Light-aircraft owners want an autopilot that also steers the rudder. This needs a compact electric capstan servo, which pulls the rudder cable both ways through a thin cable of its own. The pilot must always win. He must be able to overpower the servo from the pedals, and when he cuts its current the rudder must come completely free.

The autopilot computer supplies a reversible motor feed and a separate engage feed. It judges the result by the aircraft's heading and needs no position signal.

The maker is a small avionics workshop that assembles by hand and can pay for one plastic mould at most. It is a middle-priced product: cost matters, but after safety.

| Item | Target or limit |
|---|---|
| Volume | 800 a year |
| Supply | 28 V DC; 16 W at most when running |
| Pull at the drum | 19 kg (186 N), continuous |
| Slip limit for the pilot | set on the ground, 3 to 5 N m at the drum |
| Cable speed and travel | at least 13 mm/s; ±120 mm |
| Rudder cable tension at rest | up to 110 N |
| Release | on loss of current, in any attitude, up to 3.8 g |
| Size without lead | 200 × 130 × 115 mm |
| Mass with mounting parts | 1.6 kg |
| Airframe bracket | 4 mm thick, 95 mm round opening, four 5 mm holes on 80.6 × 76.2 mm for 10-32 aircraft bolts |
| Rudder cable's line | 52 mm below the middle of the opening, 16 mm in front of the bracket |
| Lead | male 9-pin D-sub; withstands a 40 N pull |
| Surroundings | dusty tail bay, −30 to +50 °C; enclosure flame-retardant to V-0 |

---

**What the rudder asks of the drum**

The bridle is 1.6 mm steel cable. I wind it at a radius of 24.15 mm, about 30 times its own diameter across. The required pull then needs 186 × 0.02415 = 4.5 N m, which leaves room below the 5 N m slip limit. At that limit the two strands differ by 5 / 0.02415 = 207 N. With 110 N at rest, the tight strand carries 110 + 207/2 = 214 N. That is the load for shaft, idlers and plate. A travel of 120 mm is 0.79 turn.

**A long motor through a 95 mm opening**

A 32 mm gearmotor gives 1.2 N m continuously at 26 rpm. With its gearhead it is 100 mm long, so it cannot lie across the opening and must stand parallel to the drum's shaft.

One spur stage of 25 and 106 teeth, module 0.5, sets the shafts 32.75 mm apart. With the drum in the middle of the plate, the motor's far side would be 32.75 + 16 = 48.8 mm out, beyond the opening's 47.5 mm radius. I therefore raise the drum 14.8 mm and put the motor 21.8 mm from the middle on the other side.

The drum gets 1.2 × 4.24 × 0.95 = 4.8 N m at 6.1 rpm. Slipping at 5 N m takes 1.24 N m from the gearmotor, whose peak is 2.

**Letting go when the current fails**

The pilot cannot turn the motor backward through 806:1, so the gears must part. I consider three ways:

- A magnetic clutch on the drum needs about 500 N of clamping for 5 N m on two small friction faces.
- A pinion that slides along its shaft must overcome tooth friction. At slip the tooth force is 5 / 0.0265 = 189 N along the tangent. Friction of 0.1 already holds about 20 N, more than a light spring gives.
- A pinion that swings out sideways is pushed by its own teeth.

I take the third. The gearmotor hangs on a carrier whose pivot lies on the common tangent of the pitch circles. The driving force passes through the pivot in both directions, and only the separating force, 189 × tan 25° = 88 N, turns the carrier. The 25° flanks throw the pinion out until friction reaches 0.47.

Fine teeth keep the lift small: 1.6 mm clears them by 0.6. Module 1 would need 2.6 mm, and a solenoid stroke longer in proportion.

**Holding the mesh without a lock**

A toggle would hold with little force, but it has a dead centre where it could stay locked. One plain link to a frame solenoid has none. The separating force has a 24 mm lever and the link 44 mm, so the plunger must hold 88 × 24/44 = 48 N. Spring and weight bring that to about 67 N, against 80 N at 0.8 A.

A set screw against a steel post ends the stroke and sets the backlash; the plunger stays 0.2 mm off its pole. Released, the spring gives 13.5 N. At 3.8 g the 0.43 kg carrier group asks for about 7 N at the plunger, and plunger and link for 1.5 N. A spring of 9.4 N would beat these 8.5 N by only a tenth, too little where the rudder must come free.

**Letting the pilot win**

The drum runs on a bronze bush between two friction linings, 35 by 22 mm. Three disc springs press them with 500 N: 2 × 0.35 × 500 × 0.01425 = 5 N m. The lining pressure is 0.86 MPa against 2 allowed.

A castle nut with a cotter pin sets the torque. One slot is 0.18 mm of travel, about a tenth of the torque, so finer settings need another shim.

**Carrying the overhung drum**

Two 10 × 22 × 6 ball bearings sit 12 mm apart in a turned hub. With the tight strand at its outermost place, 29 mm from the rear bearing, the cable puts about 214 × 29/12 = 520 N on the front one. The tooth force, 10 mm behind the rear bearing, can add up to 208 × 10/12 = 170 N. Together that is 690 N, within the bearing's static rating of about 1.27 kN. The gearmotor's shaft bearings take the same 208 N, close to their limit of 220 N; its maker must confirm that for a load 11.5 mm out. In bending, the stainless shaft is weakest at the drive disc's pin hole, at about 42 MPa before the hole's notch and the torque; its fatigue sum is still to come.

**Keeping the cable on its path**

Four posts stand 0.5 mm off the drum's crests and a cap 1 mm off its end, so a slack 1.6 mm cable cannot pass through either gap. Two acetal idlers on the lower mounting bolts turn the strands on to the rudder cable's line without extra holes in the airframe. Each bears up to about 300 N. The bolt alone would carry that at 350 MPa, of about 860 tensile; the clamped spacer helps it, but preload and fatigue remain to be worked out.

With the ball's seat in the middle of the drum, the outer strand would reach its idler up to 14° out of plane. The flared idler groove would accept this, but the cable rubs the flank of the drum's groove as it leaves, and a frayed bridle could jam in the guard and hold the rudder. The seat therefore lies 5 mm nearer the plate. That leaves 8.5 mm over 54 mm of free strand, or 9°, at which the cable still rubs, but less steeply. Handbooks allow a grooved drum about 4°, so before flight the groove pitch must come down from 3 to 1.8 mm and the seat must move about 2 mm nearer the plate still; together they give just under 4°.

At the slip limit the slack strand keeps at most 110 − 207/2 = 6.5 N. With less tension at rest it hangs loose and could jump an idler's rim. A keeper of 1.5 mm stainless sheet, bent once, therefore stands between the idlers. The ends of its flange leave 1 mm to each rim, less than the cable, where the strand runs in out of plane. Both idler bolts clamp it, so it cannot turn, and it stays about 4 mm above the rudder cable's line.

**Pieces for 800 a year**

Aluminium 6061 serves for plate, carrier and rear frame. The plate weighs about 70 g; in steel it would be near 205 g. These flat pieces are laser-cut, and their accurate holes are milled in one set-up, which needs no press tool. Drum, cap, hub, shaft and idlers are turned.

Both gears are hobbed from 42CrMo4 bar that comes quenched and tempered, so the tips are tough when they meet. Root stress is 189 / (8 × 0.5 × 0.38) = 124 MPa.

The one mould goes to the cover, in V-0 ABS. A tall stepped shell with a 2 mm wall suits moulding. Gearmotor, solenoid, bearings, linings, disc springs, bridle and fasteners are bought.

**Wiring and heat**

The lead enters by a rubber grommet. A P-clip on a steel bracket takes its pull, and the bracket keeps it off the plunger. A small board joins the lead to motor and coil, filters the brushes, and regulates the coil: 1.6 A for 0.2 s at engaging and at each of the motor's next five starts, otherwise 0.8 A. The pull is therefore the same hot or cold, from 20 to 32 V. The board's circuit isn't in the model yet, only its connectors.

The solenoid lies on the rear frame, whose aluminium standoffs lead its heat to the plate. The cover has no vents, against dust.

**Assembly and service**

Bearings go into the hub and the hub on to the plate; shaft, gear and standoffs follow. The carrier, with motor and pinion, drops into its lower bush and the rear frame closes over it. Solenoid, board, lead and cover come next, then drum, clutch springs, bridle and guard. The idlers and their keeper go on with the mounting bolts.

For service, two screws free the cover, which slides off along the lead. Four screws free cap and posts, and the clutch nut is then open to a spanner without touching the gears.

**Check against the brief**

- Pull: not shown for continuous running. With the clutch set to 5 N m, the drum gives 4.8 / 0.02415 = 199 N for 186, but the gearmotor's heat at +50 °C under the closed cover must be worked out. The margin is thin: about 0.17 mm of lining wear uses it up, and the nut must then be reset. Set to 3 N m, the clutch slips at 124 N; the buyer must say whether that will do.
- Slip limit: to be tested. It follows the friction, and 0.1 mm of wear costs about 6 %.
- Speed: met, 15.5 mm/s for 13.
- Travel: met. At ±120 mm about a quarter turn still lies between ball and departing strand. Bridle and groove allow one drum turn each way.
- Tension at rest: the strength sums include 110 N; the 9° must come down and bridle wear is to be tested, and so is the keeper's hold on a slack strand.
- Power: to be tested. When running, motor and warm coil take 28 × 0.3 + 7 = 15.4 W, which leaves 0.6 W for the board's own loss. Engaging takes more, 1.6² × 8 = 20 W in the coil alone, for 0.2 s at a time and up to six times, five of them with the motor starting as well. Whether the 16 W covers these pulses is a question for the buyer.
- Release: to be tested. At 3.8 g the spring gives 13.5 N for 8.5 asked when released, and 16.9 N for about 10 in mesh. What is left there must also beat the plunger's residual magnetism, not yet known; if it sticks, spring and solenoid must grow. Holding at slip at 3.8 g takes about 74 N of the solenoid's 80. With tooth tip on tooth tip, the solenoid gives an estimated 15 N at 0.8 A for 18 needed, so it falls back. The board therefore repeats the 1.6 A pulse at the motor's next five starts: in 0.2 s at full speed the pinion turns by 26/60 × 25 × 0.2 = 2.2 teeth and finds a gap.
- Size: met, 182 × 117 × 104 mm over cap and idlers, of 200 × 130 × 115.
- Mass: met, 1.3 kg, or an estimated 1.4 kg with idlers, keeper, bolts and plug, of 1.6.
- Bracket: met. The cover is 93.4 mm across and the holes fit. Behind a 4 mm bracket the nut of an idler's bolt sits 3.2 + 4 + 1.6 = 8.8 mm from the plate's front, and the bolt, 42.1 mm long, is threaded from 7.7 mm on. A bolt of 51.6 mm would need a stack of 12.4 mm in place of the 4.
- Rudder cable's line: met, within half a millimetre both ways.
- Lead: plug met; 40 N pull to be tested.
- Surroundings: V-0 enclosure met. Temperature is to be tested, and so is dust on the linings, which lie outside the cover; the solenoid should run about 25 K over the outside air.
- Volume and tooling: met, with one mould. Price: not costed.

**What could still hold the rudder**

Three things hold up the release for flight until they are tested: the bridle's wear, once the 9° is reduced, a slack strand at the keeper, and the letting go at 3.8 g. The fatigue sums for shaft and idler bolts must be done as well.

design.py (build123d, millimetres) builds the pieces and their assembly, and ends with product, the parts list, where each made piece names the folder of its shop programs. Its other words: bodies: what moves as one, the first standing still; joins: how the copies of a body hold; joints: a tree, each at 0 in the pose drawn; holds_by: the pair that keeps a setting, or hand, or load; stops: copies that meet at the end of a range; loops: pins that close a linkage; couples: gears, screws, belts and cables; springs: their two ends; cables: drawn only; order: each copy with the way it comes from, and how far; show: about six seconds of the product at work; stands: false if it is held, hung or bolted down; mounted: what a wall, door or bench holds; part_of: the larger machine; in_place: wound, tied or threaded where it sits; yearly: how many are made in a year; spec: the ratings, loads, sizes and flows of such a product; drives: what moves each axis; tools: tool points with their payload. Part 1 of 3:

FILE: design.py
"""Autopilot capstan servo, yaw version with two idlers, 28 V.

A gearmotor on a swinging carrier drives the output gear while a solenoid holds it in mesh.
The output shaft turns the capstan through a slip clutch, and the capstan winds the bridle.

The servo's own frame: z runs along the axis from the plate's capstan face toward the cover,
y is up and x away from the viewer, from the middle of the plate."""

import math

from build123d import *


# ---------------------------------------------------------------- base plate
PLATE, PLATE_T, PLATE_CORNER = 95.2, 3.2, 4.8
BOLT_PITCH_X, BOLT_PITCH_Y, BOLT_HOLE = 80.6, 76.2, 5  # mounting face, for AN3 bolts (10-32)
BOLTS = [(sx * BOLT_PITCH_X / 2, sy * BOLT_PITCH_Y / 2) for sy in (1, -1) for sx in (-1, 1)]
SHORT_BOLTS, IDLERS = BOLTS[:2], BOLTS[2:]
AXIS = (0, 14.8)  # the output axis stands above the middle of the plate
M3, M3_CORE, M3_CLEAR, M3_SINK, M4, M4_CLEAR, M4_SINK = 3, 2.5, 3.4, 6.9, 4, 4.5, 9.2
LEAD_IN, SMALL_EDGE = 0.4, 0.3  # chamfers on bores and shaft ends
PRESS, PILOT_PLAY = 0.03, 0.03  # interference of pins and bushes, and clearance of spigots

# ---------------------------------------------------------------- capstan and guard
DRUM_D, DRUM_FRONT, DRUM_REAR = 49.4, -32.3, -7.5
DRUM_FACE_D, DRUM_BEVEL = 46.2, 0.8  # a bevel at each end, where the groove runs out
NECK_D, NECK_END, NECK_COVE, POCKET_D = 41, -1, 2, 36
WEB_FRONT, WEB_REAR = -25, -18  # the clutch's linings are bonded to these two faces
GROOVE_PITCH, GROOVE_DEPTH, GROOVE_ROOT, GROOVE_FLANK = 3, 1.4, 1, 25  # left-hand helix; one flat-tipped tool chases the flat root
SEAT_Z, SEAT_ANGLE, SEAT_D = -15, 22, 5  # seat of the bridle's centre ball, toward the plate to bring the strands nearer the idlers' plane
SEAT_SLOT_W, SEAT_SLOT_FLOOR = 2.5, 20.7  # lets the cable dip to the ball
BALL_D, BALL_RADIUS, BALL_SCREW_RADIUS, BALL_SCREW_L = 4.8, 21.8, 21, 8
SEAT_FLOOR = BALL_RADIUS - BALL_D / 2
BRIDLE_D, WRAP_OUTER, WRAP_INNER = 1.6, 533, -402  # degrees of wrap on each side of the ball
BRIDLE_RADIUS = DRUM_D / 2 - GROOVE_DEPTH + BRIDLE_D / 2 + 0.05
BUSH_D, BUSH_L = 14, 6.8
POST_D, POST_BORE, POST_L, POST_CIRCLE = 6.35, 3.05, 33.3, 56.8  # 1/4 x 0.065 inch tube, 1 5/16 long
POST_NOTCH_W, POST_NOTCH_L, POST_NOTCH_WAY = 1, 1.5, 30  # through one wall, at the cap's end
GUARD_SCREW_D, GUARD_SCREW_PITCH, GUARD_SCREW_L = 2.85, 0.635, 38.1  # 4-40 x 1 1/2
CAP_D, CAP_RIM, CAP_HOLE = 64, 1.5, 3.1
DOME_D, DOME_H, DOME_EDGE, DOME_WALL = 47, 9, 5, 1.2

# ---------------------------------------------------------------- bearings, shaft and clutch
SHAFT_D, BEARING_D, BEARING_W = 10, 22, 6  # two 6900 bearings
FRONT_BEARING, SPACER_D, SPACER_L, SPACER_BORE = -7.5, 21.9, 6, 19
# The inner spacer takes the press force past the balls; its collar centres it until the shaft comes.
INNER_SPACER_D, INNER_SPACER_BORE, INNER_COLLAR_D, INNER_COLLAR_W = 13, 10.2, 18.6, 2
REAR_BEARING = FRONT_BEARING + BEARING_W + SPACER_L
HUB_D, HUB_NOSE, HUB_END, HUB_LIP_D = 28, -10.2, 12, 19
FLANGE_D, FLANGE_T, HUB_SCREW_CIRCLE = 46, 5, 38
CLIP_T, CLIP_SLOT, HUB_GROOVE_D, SHAFT_GROOVE_D = 1, 1.1, 23, 9.6  # DIN 472 22 and DIN 471 10
END_SHIM = 0.5
SHAFT_GROOVE = REAR_BEARING + BEARING_W + END_SHIM
COLLAR_D, COLLAR_FRONT = 13, -9.5
JOURNAL_D, JOURNAL_END, GEAR_SEAT_D = 9.96, -29.3, 9.98
THREAD_D, THREAD_PITCH, THREAD_END, SHAFT_FRONT = 9.525, 25.4 / 24, -32, -40.2  # 3/8-24
FLAT, FLAT_END = 3.5, -25  # two flats key the pressure washer
DISC_D, DISC_T, DISC_HUB_D, DISC_PIN_Z, PIN_D, PIN_L = 35, 2.5, 18, -12.5, 3, 16
LINING_T, LINING_BORE = 1, 22  # they run dry, on the ground steel faces only
WASHER_T, WASHER_PLAY = 2.5, 0.2
# Three disc springs in series, each pressed from 1.75 to 1.35, give 500 N: 5 N m on two faces of radius 14.25 at friction 0.35.
# A tenth of wear costs 6 %; the nut has travel for friction down to 0.27, and backs off 0.75 on a thinner shim for 2.3 N m.
SPRING_OD, SPRING_ID, SPRING_T, SPRING_FITTED, SPRINGS = 28, 10.2, 0.8, 1.35, 3
NUT_SHIM, SHIM_D = 1, 16
CASTLE_AF, CASTLE_H, CASTLE_HEX, CASTLE_CROWN, CASTLE_SLOT = 14.3, 5.6, 2.8, 13.5, 3.2  # AN320-6
COTTER_D, COTTER_Z = 2, -38
DISC_FACE = WEB_REAR + LINING_T
WASHER_FRONT = WEB_FRONT - LINING_T - WASHER_T
NUT_SEAT = WASHER_FRONT - SPRINGS * SPRING_FITTED - NUT_SHIM

# ---------------------------------------------------------------- spur stage
# Fine teeth need little lift. Their steep flanks throw the pinion out under load, even if the grease has dried.
MODULE, GEAR_TEETH, PINION_TEETH, BACKLASH, PRESSURE_ANGLE = 0.5, 106, 25, 0.04, 25
CENTRES = MODULE * (GEAR_TEETH + PINION_TEETH) / 2
RATIO = GEAR_TEETH / PINION_TEETH
MOTOR_ANGLE = 237.5  # direction from the output axis to the motor
GEAR_Z, GEAR_FACE, GEAR_HUB_D, GEAR_HUB_L = 13.5, 8, 18, 5.5
GEAR_RECESS_D, GEAR_RECESS, GEAR_FILLET = 45, 4, 1
# Each wheel slides on: a round seat centres it, a square or a flat drives it, and the step between the two stops it.
GEAR_SQUARE, GEAR_NIP, PINION_SEAT_L = 7, 0.2, 5  # the hub stands proud of the shaft, so its screw clamps it
GEAR_SHOULDER = GEAR_Z + GEAR_FACE
GEAR_END = GEAR_SHOULDER + GEAR_HUB_L
SHAFT_REAR = GEAR_END - GEAR_NIP
PINION_Z, PINION_FACE, PINION_HUB_D, PINION_HUB_L, PINION_SCREW_L = 13, 9, 11, 6, 3
PINION_SHOULDER, PINION_SCREW_Z = PINION_Z + PINION_FACE - PINION_SEAT_L, PINION_Z - PINION_HUB_L / 2


def polar(centre, radius, angle):
    return (centre[0] + radius * math.cos(math.radians(angle)), centre[1] + radius * math.sin(math.radians(angle)))


def bearing_to(start, end):
    return math.degrees(math.atan2(end[1] - start[1], end[0] - start[0]))


def swung(point, centre, angle):
    return polar(centre, math.dist(point, centre), bearing_to(centre, point) + angle)


MOTOR = polar(AXIS, CENTRES, MOTOR_ANGLE)
POSTS = [polar(AXIS, POST_CIRCLE / 2, 90 * k) for k in range(4)]
HUB_SCREWS = [polar(AXIS, HUB_SCREW_CIRCLE / 2, 120 * k + 30) for k in range(3)]

# ---------------------------------------------------------------- gearmotor and its carrier
MOTOR_D, GEARHEAD_L, MOTOR_L, MOTOR_PILOT_D, MOTOR_PILOT_H = 32, 43, 57, 20, 2
MOTOR_SHAFT_D, MOTOR_SHAFT_L, MOTOR_FLAT, MOTOR_SCREW_CIRCLE, MOTOR_THREAD_L = 6, 22, 2.5, 26, 6
TERMINAL_X, TERMINAL_H = 10, 4
CARRIER_Z, CARRIER_T, CARRIER_DISC_D, PIVOT_BOSS_D = 23, 6, 36, 16
PINION_HOLE, PILOT_SEAT = 16, 2.5  # the pinion passes; the gearhead's pilot has a counterbore
MOTOR_FACE = CARRIER_Z + CARRIER_T
# The pivot lies on the common tangent of the pitch circles, so the driving force has no lever on the carrier.
# The separating force, 88 N at slip, always works to throw the pinion out. The swing clears the teeth by 0.6.
PIVOT_ARM, SWING = 24, 3.8
PIVOT = polar(polar(AXIS, MODULE * GEAR_TEETH / 2, MOTOR_ANGLE), PIVOT_ARM, MOTOR_ANGLE - 90)
MOTOR_SCREWS = [polar(MOTOR, MOTOR_SCREW_CIRCLE / 2, 90 * k) for k in range(4)]
PIVOT_D, PIVOT_BODY_D, PIVOT_JOURNAL_D, PIVOT_PLAY = 8, 10, 4.97, 0.1
PIVOT_BUSH_BORE, PIVOT_BUSH_D, PIVOT_BUSH_L, PIVOT_FLANGE_D, PIVOT_FLANGE_T = 5, 9, 5, 13, 2
STANDOFF_D, SPIGOT_D, SPIGOT_L, SPIGOT_CLEAR, TAPPED_L, TAP_HOLE_L = 10, 5, 2.8, 5.3, 8.5, 10.5
FOOT_D, FOOT_L, FOOT_SEAT, SPANNER, SPANNER_L = 7, 1.2, 1, 8, 7  # a standoff's foot bears on the floor of its seat in the plate
MESH_STOP, STOP_GAP, LUG_W, LUG_END, STOP_SCREW_L = (35, -3), 2, 8, 4.5, 16
STOP_WAY = bearing_to(PIVOT, MESH_STOP) + 90
LUG = polar(MESH_STOP, -(STANDOFF_D + LUG_W) / 2 - STOP_GAP, STOP_WAY)

# ---------------------------------------------------------------- solenoid and link
# The solenoid pulls the carrier by one link, two to one, so there is no dead centre and nothing that can lock.
# The stop screw alone ends the stroke; the plunger stays short of its pole, and any gap up to 0.3 holds.
# Forces at the plunger, with the carrier's weight against it:
#   released, 17 N needed, 24 N given at 1.6 A;
#   tooth tip on tooth tip, 18 N needed, 15 N given at 0.8 A, so it falls back and goes home on the next pulse of 1.6 A, when the motor starts;
#   in mesh at slip, 67 N needed, 80 N given at 0.8 A.
# The board sets both currents, so they are the same hot or cold, from 20 to 32 V.
SOLENOID = (14, 9.5)  # middle of the coil
SOLENOID_L, SOLENOID_W, SOLENOID_H, SOLENOID_WALL, SOLENOID_END, SOLENOID_CORNER = 42, 31, 27, 2.5, 4, 4
PLUNGER_D, PLUNGER_NECK_D, PLUNGER_EYE, PLUNGER_TIP, PLUNGER_SLOT, EYE_PIN_L = 12.7, 10, 34.5, 37.5, 2.4, 10
POLE_RIM, POLE_FLAT_D, POLE_GAP = -4, 3, 0.2  # a cone of 90 degrees
# The return spring gives 16.9 N engaged and 13.5 N released; keeping the teeth apart at 3.8 g in any attitude takes 8.5 N.
RETURN_WIRE, RETURN_D, RETURN_COILS, RETURN_FREE, RETURN_FITTED, SPRING_SEAT_T = 1, 15.1, 3, 23, 6.5, 1  # on the plunger
PLUNGER_NECK = SOLENOID_L / 2 + RETURN_FITTED
PLUNGER_GROOVE = PLUNGER_NECK + SPRING_SEAT_T
LINK_L, LINK_T, LINK_W, LINK_LEAN, LINK_PLAY, LINK_END_PLAY = 7.5, 2, 7, 7, 0.05, 0.2  # it leans the other way when released
LINK_PIN_D, LINK_PIN_BODY_D, LINK_JOURNAL_D = 6, 7, 4
E_GROOVE_D, E_CLIP_D, E_CLIP_T, E_GROOVE_W = 3.2, 7, 0.6, 0.7  # DIN 6799 3.2
EYE = (SOLENOID[0], SOLENOID[1] - PLUNGER_EYE)
LINK_PIN = polar(EYE, LINK_L, LINK_LEAN - 90)
RELEASED_PIN = swung(LINK_PIN, PIVOT, -SWING)
STROKE = EYE[1] - RELEASED_PIN[1] - math.sqrt(LINK_L**2 - (RELEASED_PIN[0] - EYE[0]) ** 2)
ARM_WAY, ARM_W, ARM_REST, WEB_REACH = bearing_to(MOTOR, LINK_PIN), 11, 21, 6  # the link pin's arm meets the release stop
RELEASE_STOP = swung(polar(polar(MOTOR, ARM_REST, ARM_WAY), (ARM_W + STANDOFF_D) / 2, ARM_WAY - 90), PIVOT, -SWING)
STANDOFFS = [MESH_STOP, RELEASE_STOP, (-33, 20)]  # the first is the steel stop post
LOCATORS = STANDOFFS[::2]  # only these two fit their holes in the rear frame

# ---------------------------------------------------------------- rear frame, brackets and board
FRAME_D, FRAME_T, FRAME_MOTOR_W, FRAME_NOTCH_W = 87.6, 3.2, 34, 11
FRAME_Z = MOTOR_FACE + 2 * PIVOT_PLAY + PIVOT_FLANGE_T
FRAME_REAR = FRAME_Z + FRAME_T
LOCK_WASHER_D, LOCK_WASHER_BORE, LOCK_WASHER_T = 6.2, 3.1, 0.8  # DIN 127 B M3
WASHER_BORE, WIDE_WASHER_D, WIDE_WASHER_T, SLOT_WASHER_D, SLOT_WASHER_T = 3.2, 9, 0.8, 7, 0.5  # ISO 7093 and ISO 7089 M3
# The solenoid lies on the rear frame and against its bracket, in heat-sink compound.
# Its 5 to 7 W go by the aluminium standoffs into the plate and the airframe, and it runs about 25 K over the air outside.
SOLENOID_Z = FRAME_REAR + SOLENOID_H / 2
LINK_Z = SOLENOID_Z - LINK_T / 2
E_CLIP_Z = LINK_Z + LINK_T + LINK_END_PLAY
BRACKET_T, BRACKET_BEND, BRACKET_FOOT, BRACKET_H, BRACKET_W = 2, 2, 15, 25, 24
BRACKET_X, BRACKET_Y, BRACKET_ADJUST = SOLENOID[0] - SOLENOID_W / 2, 17, 1  # its slots set the pole gap
BRACKET_SCREWS = [(BRACKET_X - 10, BRACKET_Y + side * 8) for side in (-1, 1)]
SOLENOID_SCREWS, SOLENOID_SCREW_Z = [BRACKET_Y + side * 6 for side in (-1, 1)], SOLENOID_Z + 7
# The lead bracket is a wall between lead and plunger; a P-clip on it takes pull, push and twist.
WALL_X, WALL_Y, WALL_T, WALL_BEND, WALL_W, WALL_H, WALL_RELIEF = 24.2, -12.5, 1.5, 1.5, 19.5, 18.5, 5.5
WALL_FOOT, WALL_FOOT_W = 20, 14
WALL_SCREWS = [(WALL_X - back, WALL_Y - WALL_FOOT_W / 2) for back in (8, 16)]
P_CLIP_BORE, P_CLIP_W, P_CLIP_T, P_CLIP_SCREW, P_CLIP_END, P_CLIP_Z = 4.8, 6.4, 1, 8, 12, 47
BOARD_OUTLINE = [(-41.5, 6), (-7.5, 6), (-7.5, 41.5), (-20, 37.5), (-31, 29), (-38.5, 18)]
BOARD_T, BOARD_CORNER, BOARD_HOLE, BOARD_SCREWS, BOARD_PILLAR = 1.6, 1.5, 3.2, [(-25.5, 10.5), (-13, 34.5)], 10
BOARD_Z = FRAME_REAR + BOARD_PILLAR
BOARD_TOP = BOARD_Z + BOARD_T
XH_PITCH, XH_SOCKET_H, XH_PLUG_H = 2.5, 7, 9.8  # JST XH
SOCKETS = {"Lead": (5, (-11.5, 14.5), 90), "Motor": (2, (-18.5, 11), 90), "Solenoid": (3, (-13.5, 26.5), 0)}  # ways, middle, turn

# ---------------------------------------------------------------- cover
COVER_D, COVER_END, COVER_EDGE, COVER_WALL, DRAFT = 93.4, 68.4, 5, 2, 0.6
STEP_D, STEP_END, STEP_BLEND = 44, 139.6, 2.5
COVER_SCREWS = [(34.5, 13), (2.2, -36.8)]
COVER_PILLAR, COVER_PILLAR_THREAD, COVER_BOSS_D = 30, 10, 7.5
# The grommet slides on the lead, so the cover comes off along it.
LEAD_EXIT, LEAD_HOLE, LEAD_D, GROMMET_D, GROMMET_H = (24, -20), 10, 5, 19, 6
GROMMET_LIP_D, GROMMET_LIP = 13, 1.5
LEAD_CLIP = (WALL_X + P_CLIP_T + P_CLIP_BORE / 2, LEAD_EXIT[1])
CLIP_SCREW_Y, JACKET_END = LEAD_CLIP[1] - P_CLIP_SCREW, P_CLIP_Z - P_CLIP_W / 2 - 1
CORE_RISER, CORE_TIE_Z, CORE_TIE = (COVER_SCREWS[0][0], COVER_SCREWS[0][1] - 6.2), 55.5, (7.8, 12.4)  # the cores are tied to this pillar

# ---------------------------------------------------------------- idlers and mounting bolts
IDLER_D, IDLER_W, IDLER_BORE, IDLER_EDGE = 36.5, 18.8, 8, 0.5
IDLER_GROOVE_DEPTH, IDLER_GROOVE_ROOT, IDLER_FLANK = 4.7, 2.5, 25
IDLER_GAP, IDLER_SHOULDER_D, IDLER_JOURNAL_D, IDLER_END_PLAY = 3.6, 9.5, 7.92, 0.2
IDLER_SPACER_L = IDLER_GAP + IDLER_W + IDLER_END_PLAY
# One keeper stands between the idlers; the ends of its flange leave a gap to the rims that is smaller than the cable.
KEEPER_T, KEEPER_W, KEEPER_DROP, KEEPER_H, KEEPER_GAP = 1.5, 13, 10, 17, 1
KEEPER_L = BOLT_PITCH_X - 2 * math.sqrt((IDLER_D / 2 + KEEPER_GAP) ** 2 - (KEEPER_DROP - KEEPER_T) ** 2)
BOLT_D, BOLT_PITCH, BOLT_AF, BOLT_HEAD, BOLT_THREAD_L = 4.83, 25.4 / 32, 9.5, 3, 10.3  # AN3
SHORT_BOLT_L, LONG_BOLT_L, LOCKNUT_H, LOCKNUT_HEX = 16.7, 42.1, 5.6, 4.2
BOLT_WASHER_D, BOLT_WASHER_BORE, BOLT_WASHER_T = 11.1, 5.15, 1.6  # AN960-10
# The nuts stand off the plate: the airframe's bracket goes between.
SHORT_HEAD_Z, SHORT_NUT_Z, LONG_WASHER_Z, LONG_NUT_Z = (-3.6, -1.6), (7.5, 9.5), (8, 8), (11.6, 11.6)
LONG_HEAD_Z = -IDLER_SPACER_L - KEEPER_T

DE9_FLANGE, DE9_FLANGE_H, DE9_HOLES, DE9_SHELL, DE9_SHELL_H, DE9_SHELL_L = 30.8, 12.5, 25, 17.8, 9.2, 6
DE9_PITCH, DE9_ROWS, DE9_FLANGE_T = 2.77, 2.84, 1
HOOD_H, HOOD_L, HOOD_STRAIGHT, HOOD_REAR_W, HOOD_EDGE, CLAMP_L, CLAMP_SCREWS = 13.5, 18, 13, 20, 0.8, 5, 11
LATCH_W, LATCH_T, HOOD_SEAM = 5.2, 0.6, 0.3
HOOD_SCREWS, HOOD_SCREW_D, HOOD_SCREW_L = [(side * 11.8, HOOD_H / 2, -11.3) for side in (-1, 1)], 2.2, 11
PLUG_AT, PLUG_TURN, PLUG_PITCH = (119, -58), 15, 15
SPIRAL_CENTRE, SPIRAL_ARC, SPIRAL_FROM, SPIRAL_TO = (204, 73), 61, 228, 284
SPIRAL_TURNS, SPIRAL_BAND, SPIRAL_T = 7, 7, 0.6
TIE_AT, TIE_W, TIE_T = (126, 34), 2.5, 1
END_BALL_SHANK_D, END_BALL_SHANK_L = 2.9, 7  # MS20664C2
END_BALLS = [((-20.4, -65.6), -102), ((32, 66), 10)]

TAPER = math.tan(math.radians(DRAFT))
IDLER_FOOT = (-IDLER_GAP - IDLER_EDGE, -(BOLT_PITCH_Y + IDLER_D) / 2)
COVER_FOOT = (COVER_END - COVER_EDGE, COVER_EDGE - COVER_D / 2 + TAPER * (COVER_END - COVER_EDGE - PLATE_T))
TILT = bearing_to(IDLER_FOOT, COVER_FOOT) - math.degrees(math.asin(COVER_EDGE / math.dist(IDLER_FOOT, COVER_FOOT)))
HEIGHT = IDLER_FOOT[0] * math.sin(math.radians(TILT)) - IDLER_FOOT[1] * math.cos(math.radians(TILT))
LYING = Pos(0, 0, HEIGHT) * Rot(0, TILT, 0) * Plane.YZ.location
PLUG_HEIGHT = (HOOD_H / 2 - HOOD_EDGE) * math.cos(math.radians(PLUG_PITCH)) + (HOOD_L - HOOD_EDGE) * math.sin(math.radians(PLUG_PITCH)) + HOOD_EDGE
PLUG = Pos(*PLUG_AT, PLUG_HEIGHT) * Rot(0, 0, PLUG_TURN) * Rot(90 - PLUG_PITCH, 0, 0)

UP = (Align.CENTER, Align.CENTER, Align.MIN)
DOWN = (Align.CENTER, Align.CENTER, Align.MAX)


# ================================================================ shared features
def disc(d, start, end, centre=(0, 0), mode=Mode.ADD):
    """A round step of the piece in hand, between two heights."""
    with Locations((*centre, (start + end) / 2)):
        Cylinder(d / 2, abs(end - start), mode=mode)


def cross_hole(d, z, length):
    with Locations(Location((0, 0, z), (0, 90, 0))):
        Cylinder(d / 2, length, mode=Mode.SUBTRACT)


def tapped_hole(mouth, direction):
    """A blind M3 hole on the axis, drilled deeper than it is tapped."""
    for d, depth in ((M3, TAPPED_L), (M3_CORE, TAP_HOLE_L)):
        disc(d, mouth, mouth + direction * depth, mode=Mode.SUBTRACT)


def rims(piece, *places):
    """The round edges about the piece's axis at the given (diameter, height)."""
    rounds = piece.edges().filter_by(GeomType.CIRCLE)
    return [e for e in rounds if any(abs(2 * e.radius - d) < 0.005 and (e.arc_center - Vector(0, 0, z)).length < 0.005 for d, z in places)]


def hexagon(across_flats, start, height):
    """A hexagon with its corners turned off."""
    corner, cut = across_flats / math.sqrt(3), across_flats * 0.05
    with BuildPart() as prism:
        with BuildSketch(Plane.XZ):
            Polygon((0, start), (across_flats * 0.48, start), (corner + 0.1, start + cut + 0.1), (corner + 0.1, start + height - cut - 0.1), (across_flats * 0.48, start + height), (0, start + height), align=None)
        revolve(axis=Axis.Z)
        with BuildSketch(Plane.XY.offset(start)):
            RegularPolygon(corner, 6)
        extrude(amount=height, mode=Mode.INTERSECT)
    return prism.part


def tip_d(teeth):
    return MODULE * (teeth + 2)


def involute_teeth(teeth):
    """The outline of a spur wheel, with a tooth on +x."""
    pressure, pitch = math.radians(PRESSURE_ANGLE), MODULE * teeth / 2
    base, tip = pitch * math.cos(pressure), tip_d(teeth) / 2
    root = tip - 2.25 * MODULE
    thickness = MODULE * math.pi / 2 - BACKLASH

    def half_angle(r):
        roll = math.acos(min(base / r, 1))
        return math.degrees(thickness / (2 * pitch) + math.tan(pressure) - pressure - math.tan(roll) + roll)

    foot = max(base, root)
    radii = [foot + (tip - foot) * f for f in (0, 0.15, 0.4, 0.7, 1)]
    with BuildSketch() as tooth:
        with BuildLine():
            for side in (-1, 1):
                Spline(*[polar((0, 0), r, side * half_angle(r)) for r in radii])
                Line(polar((0, 0), root - MODULE, side * half_angle(foot)), polar((0, 0), foot, side * half_angle(foot)))
            CenterArc((0, 0), tip, -half_angle(tip), 2 * half_angle(tip))
            CenterArc((0, 0), root - MODULE, -half_angle(foot), 2 * half_angle(foot))
        make_face()
    with BuildSketch() as wheel:
        Circle(root)
        with PolarLocations(0, teeth):
            add(tooth.sketch)
    return wheel.sketch


def on_helix(angle, radius):
    """A point of the capstan's groove, so many degrees on from the ball seat."""
    return (*polar((0, 0), radius, angle), SEAT_Z - GROOVE_PITCH * angle / 360)


# ================================================================ made pieces
def plate_outline():
    with BuildSketch() as outline:
        RectangleRounded(PLATE, PLATE, PLATE_CORNER)
    return outline.sketch


def make_base_plate():
    with BuildPart() as plate:
        extrude(plate_outline(), amount=PLATE_T)
        for d, places in ((BOLT_HOLE, BOLTS), (HUB_D, [AXIS]), (GUARD_SCREW_D, POSTS), (PIVOT_BUSH_D, [PIVOT])):
            with Locations(*places):
                Hole(d / 2)
        for place in STANDOFFS:
            disc(FOOT_D, PLATE_T - FOOT_SEAT, PLATE_T, place, Mode.SUBTRACT)
        with Locations(*[Location((*p, 0), (180, 0, 0)) for p in HUB_SCREWS + STANDOFFS]):
            CounterSinkHole(M3_CLEAR / 2, M3_SINK / 2, counter_sink_angle=90)
    return plate.part


def make_capstan():
    first = SEAT_Z - GROOVE_PITCH * math.ceil((SEAT_Z - DRUM_FRONT) / GROOVE_PITCH + 0.5)
    root, clear = DRUM_D / 2 - GROOVE_DEPTH, DRUM_D / 2 + 0.3
    mouth = GROOVE_ROOT / 2 + (clear - root) * math.tan(math.radians(GROOVE_FLANK))
    with BuildPart() as turn:
        with BuildSketch(Plane.XZ):
            Polygon((root, first - GROOVE_ROOT / 2), (clear, first - mouth), (clear, first + mouth), (root, first + GROOVE_ROOT / 2), align=None)
        sweep(path=Edge.make_helix(GROOVE_PITCH, GROOVE_PITCH, DRUM_D / 2, (0, 0, first), lefthand=True), is_frenet=True)
    with BuildPart() as drum:
        with BuildSketch(Plane.XZ):
            Polygon((0, DRUM_FRONT), (DRUM_FACE_D / 2, DRUM_FRONT), (DRUM_D / 2, DRUM_FRONT + DRUM_BEVEL), (DRUM_D / 2, DRUM_REAR - DRUM_BEVEL), (DRUM_FACE_D / 2, DRUM_REAR), (0, DRUM_REAR), align=None)
        revolve(axis=Axis.Z)
        disc(NECK_D, DRUM_REAR, NECK_END)
        fillet(rims(drum, (NECK_D, DRUM_REAR)), NECK_COVE)
        disc(POCKET_D, WEB_REAR, NECK_END, mode=Mode.SUBTRACT)
        disc(POCKET_D, DRUM_FRONT, WEB_FRONT, mode=Mode.SUBTRACT)
        Hole(BUSH_D / 2)
        chamfer(rims(drum, (NECK_D, NECK_END), (POCKET_D, NECK_END), (POCKET_D, DRUM_FRONT), (BUSH_D, WEB_REAR)), LEAD_IN)
        for k in range(math.ceil((DRUM_REAR - first) / GROOVE_PITCH + 0.5)):
            add(Pos(0, 0, k * GROOVE_PITCH) * turn.part, mode=Mode.SUBTRACT)
        with BuildSketch(Plane.YZ.offset(SEAT_SLOT_FLOOR)):
            with Locations((0, SEAT_Z)):
                Rectangle(DRUM_D, SEAT_SLOT_W)
        extrude(amount=DRUM_D / 2, mode=Mode.SUBTRACT)
        with Locations(Location((SEAT_FLOOR, 0, SEAT_Z), (0, 90, 0))):
            Cylinder(SEAT_D / 2, DRUM_D / 2, align=UP, mode=Mode.SUBTRACT)
        disc(M3, DRUM_FRONT, SEAT_Z, (BALL_SCREW_RADIUS, 0), Mode.SUBTRACT)
    return drum.part


def make_capstan_bush():
    with BuildPart() as bush:
        disc(BUSH_D + PRESS, 0, BUSH_L)
        Hole(SHAFT_D / 2)
        chamfer(bush.edges().filter_by(GeomType.CIRCLE), LEAD_IN)
    return bush.part


def make_cap():
    with BuildPart() as cap:
        disc(CAP_D, 0, CAP_RIM)
        disc(DOME_D, CAP_RIM, DOME_H)
        disc(DOME_D - 2 * DOME_WALL, 0, DOME_H - DOME_WALL, mode=Mode.SUBTRACT)
        fillet(rims(cap, (DOME_D, DOME_H)), DOME_EDGE)
        fillet(rims(cap, (DOME_D - 2 * DOME_WALL, DOME_H - DOME_WALL)), DOME_EDGE - DOME_WALL)
        with PolarLocations(POST_CIRCLE / 2, len(POSTS)):
            Hole(CAP_HOLE / 2)
    return cap.part


def make_guard_post():
    with BuildPart() as post:
        disc(POST_D, 0, POST_L)
        chamfer(post.edges().filter_by(GeomType.CIRCLE), LEAD_IN / 2)
        Hole(POST_BORE / 2)
        Box(POST_D, POST_NOTCH_W, POST_NOTCH_L, align=(Align.MIN, Align.CENTER, Align.MIN), mode=Mode.SUBTRACT)
    return post.part


def make_bearing_hub():
    with BuildPart() as hub:
        disc(HUB_D - PILOT_PLAY, HUB_NOSE, PLATE_T)
        disc(FLANGE_D, PLATE_T, PLATE_T + FLANGE_T)
        disc(HUB_D, PLATE_T + FLANGE_T, HUB_END)
        disc(BEARING_D, HUB_NOSE, REAR_BEARING + BEARING_W, mode=Mode.SUBTRACT)
        disc(HUB_GROOVE_D, FRONT_BEARING - CLIP_SLOT, FRONT_BEARING, mode=Mode.SUBTRACT)
        Hole(HUB_LIP_D / 2)
        chamfer(rims(hub, (HUB_D - PILOT_PLAY, HUB_NOSE), (BEARING_D, HUB_NOSE), (HUB_D, HUB_END)), LEAD_IN)
        with Locations(*[(x - AXIS[0], y - AXIS[1]) for x, y in HUB_SCREWS]):
            Hole(M3 / 2)
    return hub.part


def make_bearing_spacer():
    with BuildPart() as spacer:
        disc(SPACER_D, 0, SPACER_L)
        chamfer(spacer.edges().filter_by(GeomType.CIRCLE), LEAD_IN / 2)
        Hole(SPACER_BORE / 2)
    return spacer.part


def make_inner_spacer():
    with BuildPart() as spacer:
        disc(INNER_SPACER_D, 0, SPACER_L)
        disc(INNER_COLLAR_D, (SPACER_L - INNER_COLLAR_W) / 2, (SPACER_L + INNER_COLLAR_W) / 2)
        Hole(INNER_SPACER_BORE / 2)
        chamfer(rims(spacer, (INNER_SPACER_BORE, 0), (INNER_SPACER_BORE, SPACER_L)), SMALL_EDGE)
    return spacer.part


def make_output_shaft():
    with BuildPart() as shaft:
        disc(THREAD_D, SHAFT_FRONT, JOURNAL_END)
        disc(JOURNAL_D, JOURNAL_END, COLLAR_FRONT)
        disc(COLLAR_D, COLLAR_FRONT, FRONT_BEARING)
        disc(SHAFT_D, FRONT_BEARING, SHAFT_GROOVE)
        disc(SHAFT_GROOVE_D, SHAFT_GROOVE, SHAFT_GROOVE + CLIP_SLOT)
        disc(GEAR_SEAT_D, SHAFT_GROOVE + CLIP_SLOT, SHAFT_REAR)
        chamfer(rims(shaft, (THREAD_D, SHAFT_FRONT), (GEAR_SEAT_D, SHAFT_REAR)), 2 * LEAD_IN)
        with Locations(*[(0, side * (FLAT + SHAFT_D / 2), FLAT_END) for side in (-1, 1)]):
            Box(SHAFT_D, SHAFT_D, FLAT_END - SHAFT_FRONT, align=DOWN, mode=Mode.SUBTRACT)
        with BuildSketch(Plane.XY.offset(GEAR_SHOULDER)):
            Circle(SHAFT_D)
            Rectangle(GEAR_SQUARE - PILOT_PLAY, GEAR_SQUARE - PILOT_PLAY, mode=Mode.SUBTRACT)
        extrude(amount=GEAR_HUB_L, mode=Mode.SUBTRACT)
        tapped_hole(SHAFT_REAR, -1)
        for d, z in ((COTTER_D, COTTER_Z), (PIN_D, DISC_PIN_Z)):
            cross_hole(d, z, COLLAR_D)
    return shaft.part


def make_drive_disc():
    with BuildPart() as drive:
        disc(DISC_D, DISC_FACE, DISC_FACE + DISC_T)
        disc(DISC_HUB_D, DISC_FACE + DISC_T, COLLAR_FRONT)
        Hole(SHAFT_D / 2)
        chamfer(rims(drive, (SHAFT_D, COLLAR_FRONT), (DISC_HUB_D, COLLAR_FRONT)), LEAD_IN)
        cross_hole(PIN_D, DISC_PIN_Z, DISC_HUB_D)
    return drive.part


def make_pressure_washer():
    with BuildPart() as washer:
        disc(DISC_D, 0, WASHER_T)
        with BuildSketch():
            Circle((JOURNAL_D + WASHER_PLAY) / 2)
            Rectangle(DISC_D, 2 * FLAT + WASHER_PLAY, mode=Mode.INTERSECT)
        extrude(amount=WASHER_T, mode=Mode.SUBTRACT)
    return washer.part


def make_output_gear():
    end = GEAR_FACE + GEAR_HUB_L
    with BuildPart() as gear:
        extrude(involute_teeth(GEAR_TEETH), amount=GEAR_FACE, dir=(0, 0, 1))
        disc(GEAR_HUB_D, GEAR_FACE, end)
        disc(GEAR_RECESS_D, 0, GEAR_RECESS, mode=Mode.SUBTRACT)
        disc(SHAFT_D, GEAR_RECESS, GEAR_FACE, mode=Mode.SUBTRACT)
        Box(GEAR_SQUARE, GEAR_SQUARE, end, align=UP, mode=Mode.SUBTRACT)
        fillet(rims(gear, (GEAR_RECESS_D, GEAR_RECESS), (GEAR_HUB_D, GEAR_FACE)), GEAR_FILLET)
        chamfer(rims(gear, (SHAFT_D, GEAR_RECESS), (GEAR_HUB_D, end)), LEAD_IN)
    return gear.part


def make_pinion():
    with BuildPart() as pinion:
        extrude(involute_teeth(PINION_TEETH), amount=PINION_FACE, dir=(0, 0, 1))
        disc(PINION_HUB_D, -PINION_HUB_L, 0)
        Hole(MOTOR_SHAFT_D / 2)
        chamfer(rims(pinion, (MOTOR_SHAFT_D, PINION_FACE), (PINION_HUB_D, -PINION_HUB_L)), LEAD_IN)
        with Locations((MOTOR_FLAT, 0, -PINION_HUB_L)):  # the flat of the bore
            Box(1, MOTOR_SHAFT_D, PINION_HUB_L + PINION_FACE - PINION_SEAT_L, align=(Align.MIN, Align.CENTER, Align.MIN))
        with Locations(Location((0, 0, PINION_SCREW_Z - PINION_Z), (0, 90, 0))):
            Cylinder(M3 / 2, PINION_HUB_D, align=UP, mode=Mode.SUBTRACT)
    return pinion.part


def carrier_outline():
    """A disc for the motor, with a boss for the pivot, an arm each for link pin and stop screw, and a web between the arms."""
    with BuildSketch() as outline:
        with Locations(MOTOR):
            Circle(CARRIER_DISC_D / 2)
        for end, width in ((PIVOT, PIVOT_BOSS_D), (LINK_PIN, ARM_W)):
            with Locations(((MOTOR[0] + end[0]) / 2, (MOTOR[1] + end[1]) / 2)):
                SlotCenterToCenter(math.dist(MOTOR, end), width, rotation=bearing_to(MOTOR, end))
        with Locations(Location(polar(LUG, LUG_END, STOP_WAY - 90), STOP_WAY - 90)):
            RectangleRounded(math.dist(LUG, MOTOR), LUG_W, 1.5, align=(Align.MAX, Align.CENTER))
        Polygon(MOTOR, LINK_PIN, polar(LUG, WEB_REACH, STOP_WAY + 90), align=None)
        fillet(outline.vertices().filter_by(lambda v: abs(math.dist((v.X, v.Y), MOTOR) - CARRIER_DISC_D / 2) < 0.01), 2.5)
    return outline.sketch


def make_carrier():
    with BuildPart() as carrier:
        extrude(carrier_outline(), amount=CARRIER_T)
        for d, place in ((PINION_HOLE, MOTOR), (PIVOT_D, PIVOT), (LINK_PIN_D, LINK_PIN)):
            with Locations(place):
                Hole(d / 2)
        disc(MOTOR_PILOT_D, CARRIER_T - PILOT_SEAT, CARRIER_T, MOTOR, Mode.SUBTRACT)
        with Locations(*[Location((*p, 0), (180, 0, 0)) for p in MOTOR_SCREWS]):
            CounterSinkHole(M3_CLEAR / 2, M3_SINK / 2, counter_sink_angle=90)
        with Locations(Location((*LUG, CARRIER_T / 2), STOP_WAY) * Rot(0, 90, 0)):
            Cylinder(M3 / 2, LUG_W + 1, mode=Mode.SUBTRACT)
    return carrier.part


PIVOT_SHOULDERS = (PLATE_T + PIVOT_FLANGE_T + PIVOT_PLAY, MOTOR_FACE + PIVOT_PLAY)
PIVOT_ENDS = (PIVOT_SHOULDERS[0] - PIVOT_BUSH_L, PIVOT_SHOULDERS[1] + PIVOT_BUSH_L)


def make_pivot_pin():
    with BuildPart() as pin:
        disc(PIVOT_JOURNAL_D, *PIVOT_ENDS)
        disc(PIVOT_BODY_D, PIVOT_SHOULDERS[0], CARRIER_Z)
        disc(PIVOT_D + PRESS, CARRIER_Z, PIVOT_SHOULDERS[1])
        chamfer(rims(pin, *[(PIVOT_JOURNAL_D, z) for z in PIVOT_ENDS], (PIVOT_D + PRESS, PIVOT_SHOULDERS[1])), LEAD_IN)
    return pin.part


LINK_PIN_END = E_CLIP_Z + E_GROOVE_W + 1.5


def make_link_pin():
    """Pressed into the carrier, it reaches through the rear frame to the link."""
    journal = LINK_JOURNAL_D - LINK_PLAY
    with BuildPart() as pin:
        disc(LINK_PIN_D + PRESS, CARRIER_Z, MOTOR_FACE)
        disc(LINK_PIN_BODY_D, MOTOR_FACE, LINK_Z - LINK_END_PLAY)
        disc(journal, LINK_Z - LINK_END_PLAY, E_CLIP_Z)
        disc(E_GROOVE_D, E_CLIP_Z, E_CLIP_Z + E_GROOVE_W)
        disc(journal, E_CLIP_Z + E_GROOVE_W, LINK_PIN_END)
        chamfer(rims(pin, (journal, LINK_PIN_END), (LINK_PIN_D + PRESS, CARRIER_Z)), SMALL_EDGE)
    return pin.part


def make_return_spring():
    with BuildPart() as spring:
        disc(RETURN_D, 0, RETURN_FITTED)
        Hole(RETURN_D / 2 - RETURN_WIRE)
    return spring.part


STANDOFF_L = FRAME_Z - PLATE_T + FOOT_SEAT


def make_standoff():
    """Piloted at both ends, with flats for a spanner; the stop post is the same in steel."""
    end = STANDOFF_L + SPIGOT_L
    with BuildPart() as standoff:
        disc(FOOT_D - PILOT_PLAY, 0, FOOT_L)
        disc(STANDOFF_D, FOOT_L, STANDOFF_L)
        disc(SPIGOT_D - PILOT_PLAY, STANDOFF_L, end)
        chamfer(rims(standoff, (FOOT_D - PILOT_PLAY, 0), (SPIGOT_D - PILOT_PLAY, end)), SMALL_EDGE)
        with GridLocations(0, SPANNER + STANDOFF_D, 1, 2):
            Box(STANDOFF_D, STANDOFF_D, SPANNER_L, align=UP, mode=Mode.SUBTRACT)
        tapped_hole(0, 1)
        tapped_hole(end, -1)
    return standoff.part


def frame_outline():
    """A disc that centres the cover, with room for the motor and the link pin to swing."""
    released, notch = swung(MOTOR, PIVOT, -SWING), (LINK_PIN[0] + RELEASED_PIN[0]) / 2
    with BuildSketch() as outline:
        Circle(FRAME_D / 2)
        SlotCenterPoint((notch, -FRAME_D / 2), (notch, LINK_PIN[1]), FRAME_NOTCH_W, mode=Mode.SUBTRACT)
        fillet(outline.vertices().filter_by(lambda v: v.Y < LINK_PIN[1] and abs(math.hypot(v.X, v.Y) - FRAME_D / 2) < 0.01), 1)
        with Locations(((MOTOR[0] + released[0]) / 2, (MOTOR[1] + released[1]) / 2)):
            SlotCenterToCenter(math.dist(MOTOR, released), FRAME_MOTOR_W, rotation=bearing_to(MOTOR, released), mode=Mode.SUBTRACT)
    return outline.sketch


# Holes that open out toward the plate, as diameter, mouth and places: countersinks, then lead-ins
FRAME_HOLES = [(M3_CLEAR, M3_SINK, BOARD_SCREWS + WALL_SCREWS), (M4_CLEAR, M4_SINK, COVER_SCREWS),
               *[(d, d + 2 * LEAD_IN, places) for d, places in ((SPIGOT_D, LOCATORS), (SPIGOT_CLEAR, [RELEASE_STOP]), (PIVOT_BUSH_D, [PIVOT]))]]


def make_rear_frame():
    with BuildPart() as frame:
        extrude(frame_outline(), amount=FRAME_T)
        with Locations(*BRACKET_SCREWS):
            Hole(M3 / 2)
        for d, mouth, places in FRAME_HOLES:
            with Locations(*[Location((*p, 0), (180, 0, 0)) for p in places]):
                CounterSinkHole(d / 2, mouth / 2, counter_sink_angle=90)
    return frame.part


def angle_section(x, foot, height, thickness, radius):
    """A bent strip: its leg stands with the outer face at x, and its foot points to -x."""
    with BuildSketch(Plane.XZ) as section:
        with BuildLine():
            FilletPolyline((x - foot, 0), (x, 0), (x, height), radius=radius + thickness)
            FilletPolyline((x - foot, thickness), (x - thickness, thickness), (x - thickness, height), radius=radius)
            Line((x - foot, 0), (x - foot, thickness))
            Line((x - thickness, height), (x, height))
        make_face()
    return section.sketch


def make_solenoid_bracket():
    with BuildPart() as bracket:
        extrude(Pos(0, BRACKET_Y) * angle_section(BRACKET_X, BRACKET_FOOT, BRACKET_H, BRACKET_T, BRACKET_BEND), amount=BRACKET_W / 2, both=True)
        with BuildSketch():
            with Locations(*BRACKET_SCREWS):
                SlotCenterToCenter(BRACKET_ADJUST, M3_CLEAR, rotation=90)
        extrude(amount=BRACKET_T, mode=Mode.SUBTRACT)
        with Locations(*[Location((BRACKET_X, y, SOLENOID_SCREW_Z - FRAME_REAR), (0, 90, 0)) for y in SOLENOID_SCREWS]):
            Hole(M3_CLEAR / 2)
    return bracket.part


def make_lead_bracket():
    with BuildPart() as bracket:
        extrude(Pos(0, WALL_Y) * angle_section(WALL_X, WALL_FOOT, WALL_H, WALL_T, WALL_BEND), amount=WALL_FOOT_W, dir=(0, -1, 0))
        with Locations((WALL_X, WALL_Y, WALL_RELIEF)):
            Box(WALL_T, WALL_W, WALL_H - WALL_RELIEF, align=(Align.MAX, Align.MAX, Align.MIN))
        with Locations(*WALL_SCREWS, Location((WALL_X, CLIP_SCREW_Y, P_CLIP_Z - FRAME_REAR), (0, 90, 0))):
            Hole(M3 / 2)
    return bracket.part


def link_outline():
    with BuildSketch() as outline:
        with Locations((LINK_L / 2, 0)):
            SlotCenterToCenter(LINK_L, LINK_W)
    return outline.sketch


LINK_EYES = [(0, PIN_D + 2 * LINK_PLAY), (LINK_L, LINK_JOURNAL_D)]


def make_link():
    with BuildPart() as link:
        extrude(link_outline(), amount=LINK_T)
        for x, d in LINK_EYES:
            with Locations((x, 0)):
                Hole(d / 2)
    return link.part


def make_terminal_board():
    with BuildPart() as board:
        with BuildSketch() as outline:
            Polygon(*BOARD_OUTLINE, align=None)
            fillet(outline.vertices(), BOARD_CORNER)
        extrude(amount=BOARD_T)
        with Locations(*BOARD_SCREWS):
            Hole(BOARD_HOLE / 2)
    return board.part


def cover_body(inset):
    """The cover's outer shape, or with the wall as inset, the room inside it."""
    shoulder, end, root = COVER_END - inset, STEP_END - inset, COVER_END - 2 * COVER_EDGE
    with BuildPart() as body:
        with Locations((0, 0, PLATE_T)):
            Cone(COVER_D / 2 - inset, COVER_D / 2 - inset - TAPER * (shoulder - PLATE_T), shoulder - PLATE_T, align=UP, rotation=(0, 0, 45))
        fillet(body.edges().group_by(Axis.Z)[-1], COVER_EDGE - inset)
        with Locations((*MOTOR, root)):
            Cone(STEP_D / 2 - inset + TAPER * (COVER_END - root), STEP_D / 2 - inset - TAPER * (end - COVER_END), end - root, align=UP, rotation=(0, 0, 45))
        fillet(body.edges().group_by(Axis.Z)[-1], COVER_EDGE - inset)
        foot = body.edges().filter_by(lambda e: all(abs(math.dist(tuple(e @ t)[:2], MOTOR) - STEP_D / 2 + inset) < 0.1 and (e @ t).Z < shoulder + 1 for t in (0, 0.3, 0.7, 1)))
        fillet(foot, STEP_BLEND + inset)
    return body.part


COVER_HOLES = [(LEAD_HOLE, LEAD_EXIT), *[(M4_CLEAR, p) for p in COVER_SCREWS]]


def cover_room():
    """The room in the cover, less the two bosses that rest on the pillars."""
    inside = cover_body(COVER_WALL)
    with BuildPart() as room:
        add(inside)
        for place in COVER_SCREWS:
            disc(COVER_BOSS_D, FRAME_REAR + COVER_PILLAR, COVER_END, place, Mode.SUBTRACT)
    return room.part


def make_cover():
    outside, room = cover_body(0), cover_room()
    with BuildPart() as cover:
        add(outside)
        add(room, mode=Mode.SUBTRACT)
        for d, place in COVER_HOLES:
            disc(d, COVER_END - COVER_EDGE, COVER_END + 1, place, Mode.SUBTRACT)
    return cover.part


def make_idler():
    root, flank = IDLER_D / 2 - IDLER_GROOVE_DEPTH, math.radians(IDLER_FLANK)
    foot, foot_w = root + IDLER_GROOVE_ROOT * (1 - math.sin(flank)), IDLER_GROOVE_ROOT * math.cos(flank)
    mouth_w = foot_w + (IDLER_D / 2 - foot) * math.tan(flank)
    with BuildPart() as idler:
        Cylinder(IDLER_D / 2, IDLER_W)
        chamfer(idler.edges().filter_by(GeomType.CIRCLE), IDLER_EDGE)
        Hole(IDLER_BORE / 2)
        chamfer(rims(idler, *[(IDLER_BORE, side * IDLER_W / 2) for side in (-1, 1)]), SMALL_EDGE)
        with BuildSketch(Plane.XZ):  # the flared groove with its round root
            with BuildLine():
                Polyline((foot, foot_w), (IDLER_D / 2, mouth_w), (IDLER_D / 2, -mouth_w), (foot, -foot_w))
                ThreePointArc((foot, foot_w), (root, 0), (foot, -foot_w))
            make_face()
        revolve(axis=Axis.Z, mode=Mode.SUBTRACT)
    return idler.part

def make_idler_keeper():
    """A strap under both idler bolts, along y, with a flange that stands between the idlers."""
    with BuildPart() as keeper:
        extrude(angle_section(KEEPER_DROP, KEEPER_DROP, KEEPER_H, KEEPER_T, KEEPER_T), amount=KEEPER_L / 2, both=True)
        with BuildSketch():
            SlotCenterToCenter(BOLT_PITCH_X, KEEPER_W, rotation=90)
        extrude(amount=KEEPER_T)
        with Locations((0, -BOLT_PITCH_X / 2), (0, BOLT_PITCH_X / 2)):
            Hole(BOLT_HOLE / 2)
    return keeper.part


def make_idler_spacer():
    with BuildPart() as spacer:
        disc(IDLER_SHOULDER_D, 0, IDLER_GAP)
        disc(IDLER_JOURNAL_D, IDLER_GAP, IDLER_SPACER_L)
        chamfer(rims(spacer, (IDLER_SHOULDER_D, 0), (IDLER_JOURNAL_D, IDLER_SPACER_L)), SMALL_EDGE)
        Hole(BOLT_HOLE / 2)
    return spacer.part


# ================================================================ bought pieces
def make_ring(outside, bore, length):
    with BuildPart() as ring:
        disc(outside, 0, length)
        Hole(bore / 2)
    return ring.part


def make_bearing_outer():
    with BuildPart() as ring:
        disc(BEARING_D, 0, BEARING_W)
        chamfer(ring.edges().filter_by(GeomType.CIRCLE), 0.3)
        for z in (0, BEARING_W - 0.3):
            disc(18.4, z, z + 0.3, mode=Mode.SUBTRACT)  # the shields lie below the faces
        Hole(7)
    return ring.part


def make_pivot_bush():
    with BuildPart() as bush:
        disc(PIVOT_FLANGE_D, 0, PIVOT_FLANGE_T)
        disc(PIVOT_BUSH_D, PIVOT_FLANGE_T - PIVOT_BUSH_L, 0)
        Hole(PIVOT_BUSH_BORE / 2)
        chamfer(rims(bush, (PIVOT_BUSH_D, PIVOT_FLANGE_T - PIVOT_BUSH_L), (PIVOT_BUSH_BORE, PIVOT_FLANGE_T)), 0.3)
    return bush.part


def make_bore_circlip():
    outer, gap, lug, hole = HUB_GROOVE_D / 2, 5.1, 4.2, 2
    with BuildPart() as clip:
        with BuildSketch():
            Circle(outer)
            with Locations((0, -0.5)):
                Circle(outer - 2, mode=Mode.SUBTRACT)
            with Locations(polar((0, 0), outer - lug / 2 - 0.1, -62), polar((0, 0), outer - lug / 2 - 0.1, -118)):
                Circle(lug / 2)
                Circle(hole / 2, mode=Mode.SUBTRACT)
            Rectangle(gap, 2 * outer, align=(Align.CENTER, Align.MAX), mode=Mode.SUBTRACT)
        extrude(amount=CLIP_T)
    return clip.part


def make_shaft_circlip():
    inner, gap, lug, hole = SHAFT_GROOVE_D / 2, 2.4, 3.3, 1.5
    with BuildPart() as clip:
        with BuildSketch():
            with Locations((0, 0.36)):
                Circle(inner + 1.44)
            with Locations(polar((0, 0), inner + lug / 2 - 0.1, -65), polar((0, 0), inner + lug / 2 - 0.1, -115)):
                Circle(lug / 2)
                Circle(hole / 2, mode=Mode.SUBTRACT)
            Circle(inner, mode=Mode.SUBTRACT)
            Rectangle(gap, 4 * inner, align=(Align.CENTER, Align.MAX), mode=Mode.SUBTRACT)
        extrude(amount=CLIP_T)
    return clip.part


def make_e_clip():
    with BuildPart() as clip:
        disc(E_CLIP_D, 0, E_CLIP_T)
        Hole(E_GROOVE_D / 2)
        Box(E_CLIP_D, 0.85 * E_GROOVE_D, 4 * E_CLIP_T, align=(Align.MIN, Align.CENTER, Align.CENTER), mode=Mode.SUBTRACT)
    return clip.part


def make_spring_pin(d, length):
    with BuildPart() as pin:
        Cylinder(d / 2, length)
        chamfer(pin.edges().filter_by(GeomType.CIRCLE), d / 10)
        Hole(0.3 * d)
        Box(0.12 * d, d, length, align=(Align.CENTER, Align.MAX, Align.CENTER), mode=Mode.SUBTRACT)
    return pin.part


def make_disc_spring():
    with BuildPart() as spring:
        with BuildSketch(Plane.XZ):
            Polygon((SPRING_OD / 2, 0), (SPRING_OD / 2, SPRING_T), (SPRING_ID / 2, SPRING_FITTED), (SPRING_ID / 2, SPRING_FITTED - SPRING_T), align=None)
        revolve(axis=Axis.Z)
    return spring.part


def make_castle_nut():
    with BuildPart() as nut:
        add(hexagon(CASTLE_AF, 0, CASTLE_HEX))
        disc(CASTLE_CROWN, CASTLE_HEX, CASTLE_H)
        Hole(THREAD_D / 2)
        with Locations((0, 0, CASTLE_HEX)):
            with PolarLocations(0, 3, angular_range=180):
                Box(2 * CASTLE_AF, CASTLE_SLOT, CASTLE_H, align=UP, mode=Mode.SUBTRACT)
    return nut.part


def make_cotter_pin():
    """Along x through the nut's crown, with the eye at one end and the legs spread at the other."""
    wire, reach = 0.85, CASTLE_CROWN / 2
    with BuildPart() as pin:
        with Locations(Location((0, 0, 0), (0, 90, 0))):
            Cylinder(wire, 2 * reach + 1.6)
        with Locations((-reach - 1.7, 0, 0)):
            Torus(1.35, wire / 2)
        with Locations(*[Location((reach + 0.2, 0, 0), side * 55) * Rot(0, 90, 0) for side in (-1, 1)]):
            Cylinder(wire / 2, 5, align=UP)
    return pin.part


def make_pan_screw(d, length, head_d, head_h, slotted=False):
    with BuildPart() as screw:
        disc(head_d, 0, head_h)
        fillet(rims(screw, (head_d, head_h)), 0.55 * head_h)
        disc(d, -length, 0)
        chamfer(rims(screw, (d, -length)), 0.12 * d)
        with Locations((0, 0, head_h)):
            with PolarLocations(0, 1 if slotted else 2, angular_range=180):
                Box(head_d if slotted else head_d / 2, 0.12 * head_d, 1.2 * head_h, mode=Mode.SUBTRACT)
    return screw.part


def make_countersunk_screw(d, length):
    head_d, head_h = 2.24 * d, 0.62 * d
    with BuildPart() as screw:
        Cone(d / 2, head_d / 2, head_h, align=DOWN)
        disc(d, -length, -head_h)
        chamfer(rims(screw, (d, -length)), d / 10)
        with BuildSketch():
            RegularPolygon((d + 1) / 4, 6, major_radius=False)
        extrude(amount=-0.44 * d, mode=Mode.SUBTRACT)
    return screw.part


def make_set_screw(length):
    with BuildPart() as screw:
        disc(M3, -length, 0)
        chamfer(rims(screw, (M3, -length)), 0.36)
        with BuildSketch():
            RegularPolygon(0.75, 6, major_radius=False)
        extrude(amount=-2, mode=Mode.SUBTRACT)
    return screw.part


def make_jam_nut():
    with BuildPart() as nut:
        add(hexagon(5.5, 0, 2.4))
        Hole(M3 / 2)
    return nut.part


def make_lock_washer():
    with BuildPart() as washer:
        disc(LOCK_WASHER_D, 0, LOCK_WASHER_T)
        Hole(LOCK_WASHER_BORE / 2)
        Box(LOCK_WASHER_D, 0.3, 3 * LOCK_WASHER_T, align=(Align.MIN, Align.CENTER, Align.CENTER), mode=Mode.SUBTRACT)
    return washer.part


def make_pillar(d, across_flats, length, depth):
    with BuildPart() as pillar:
        disc(1.18 * across_flats, 0, length)
        chamfer(pillar.edges().filter_by(GeomType.CIRCLE), 0.08 * across_flats)
        with BuildSketch():
            RegularPolygon(across_flats / 2, 6, major_radius=False, rotation=30)
        extrude(amount=length, mode=Mode.INTERSECT)
        for start in (0, length - depth):
            disc(d, start, start + depth, mode=Mode.SUBTRACT)
    return pillar.part


def make_bolt(length):
    with BuildPart() as bolt:
        add(hexagon(BOLT_AF, 0, BOLT_HEAD))
        disc(BOLT_D, -length, 0)
        chamfer(rims(bolt, (BOLT_D, -length)), 0.5)
    return bolt.part


def make_locknut():
    with BuildPart() as nut:
        add(hexagon(BOLT_AF, 0, LOCKNUT_HEX))
        disc(BOLT_AF - 0.5, LOCKNUT_HEX, LOCKNUT_H)
        fillet(rims(nut, (BOLT_AF - 0.5, LOCKNUT_H)), 1)
        Hole(BOLT_D / 2)
    return nut.part


def make_gearhead():
    with BuildPart() as head:
        disc(MOTOR_D, 0, GEARHEAD_L)
        chamfer(head.edges().filter_by(GeomType.CIRCLE), LEAD_IN)
        disc(MOTOR_PILOT_D - 0.03, -MOTOR_PILOT_H, 0)
        disc(MOTOR_SHAFT_D + 0.05, -MOTOR_PILOT_H, 12, mode=Mode.SUBTRACT)
        for x, y in MOTOR_SCREWS:
            disc(M3, 0, MOTOR_THREAD_L, (x - MOTOR[0], y - MOTOR[1]), Mode.SUBTRACT)
    return head.part


def make_motor():
    with BuildPart() as motor:
        disc(MOTOR_D, 0, MOTOR_L)
        chamfer(motor.edges().filter_by(GeomType.CIRCLE), LEAD_IN)
        disc(11, MOTOR_L, MOTOR_L + 2)
        with Locations((-TERMINAL_X, 0, MOTOR_L), (TERMINAL_X, 0, MOTOR_L)):
            Box(0.6, 2.8, TERMINAL_H, align=UP)
    return motor.part


def make_gearmotor_shaft():
    with BuildPart() as shaft:
        disc(MOTOR_SHAFT_D - 0.02, -MOTOR_SHAFT_L, 12)
        chamfer(rims(shaft, (MOTOR_SHAFT_D - 0.02, -MOTOR_SHAFT_L)), LEAD_IN)
        with Locations((MOTOR_FLAT - 0.02, 0, PINION_SHOULDER - MOTOR_FACE)):
            Box(MOTOR_SHAFT_D, MOTOR_SHAFT_D, MOTOR_SHAFT_L, align=(Align.MIN, Align.CENTER, Align.MAX), mode=Mode.SUBTRACT)
    return shaft.part


# The solenoid's pieces: the plunger comes out along +z, and the wall with the tapped holes lies toward -x.
SOLENOID_TAPS = [(SOLENOID_SCREW_Z - SOLENOID_Z, SOLENOID[1] - y) for y in SOLENOID_SCREWS]
COIL_D, COIL_L, COIL_TAG = SOLENOID_W - 2 * SOLENOID_WALL, SOLENOID_L - 2 * SOLENOID_END, (-11, 16, -13.5)  # the tag is the block where the leads come out


def pole_cone(rim, mode):
    with Locations((0, 0, rim)):
        Cone(POLE_FLAT_D / 2, PLUNGER_D / 2, (PLUNGER_D - POLE_FLAT_D) / 2, align=DOWN, mode=mode)
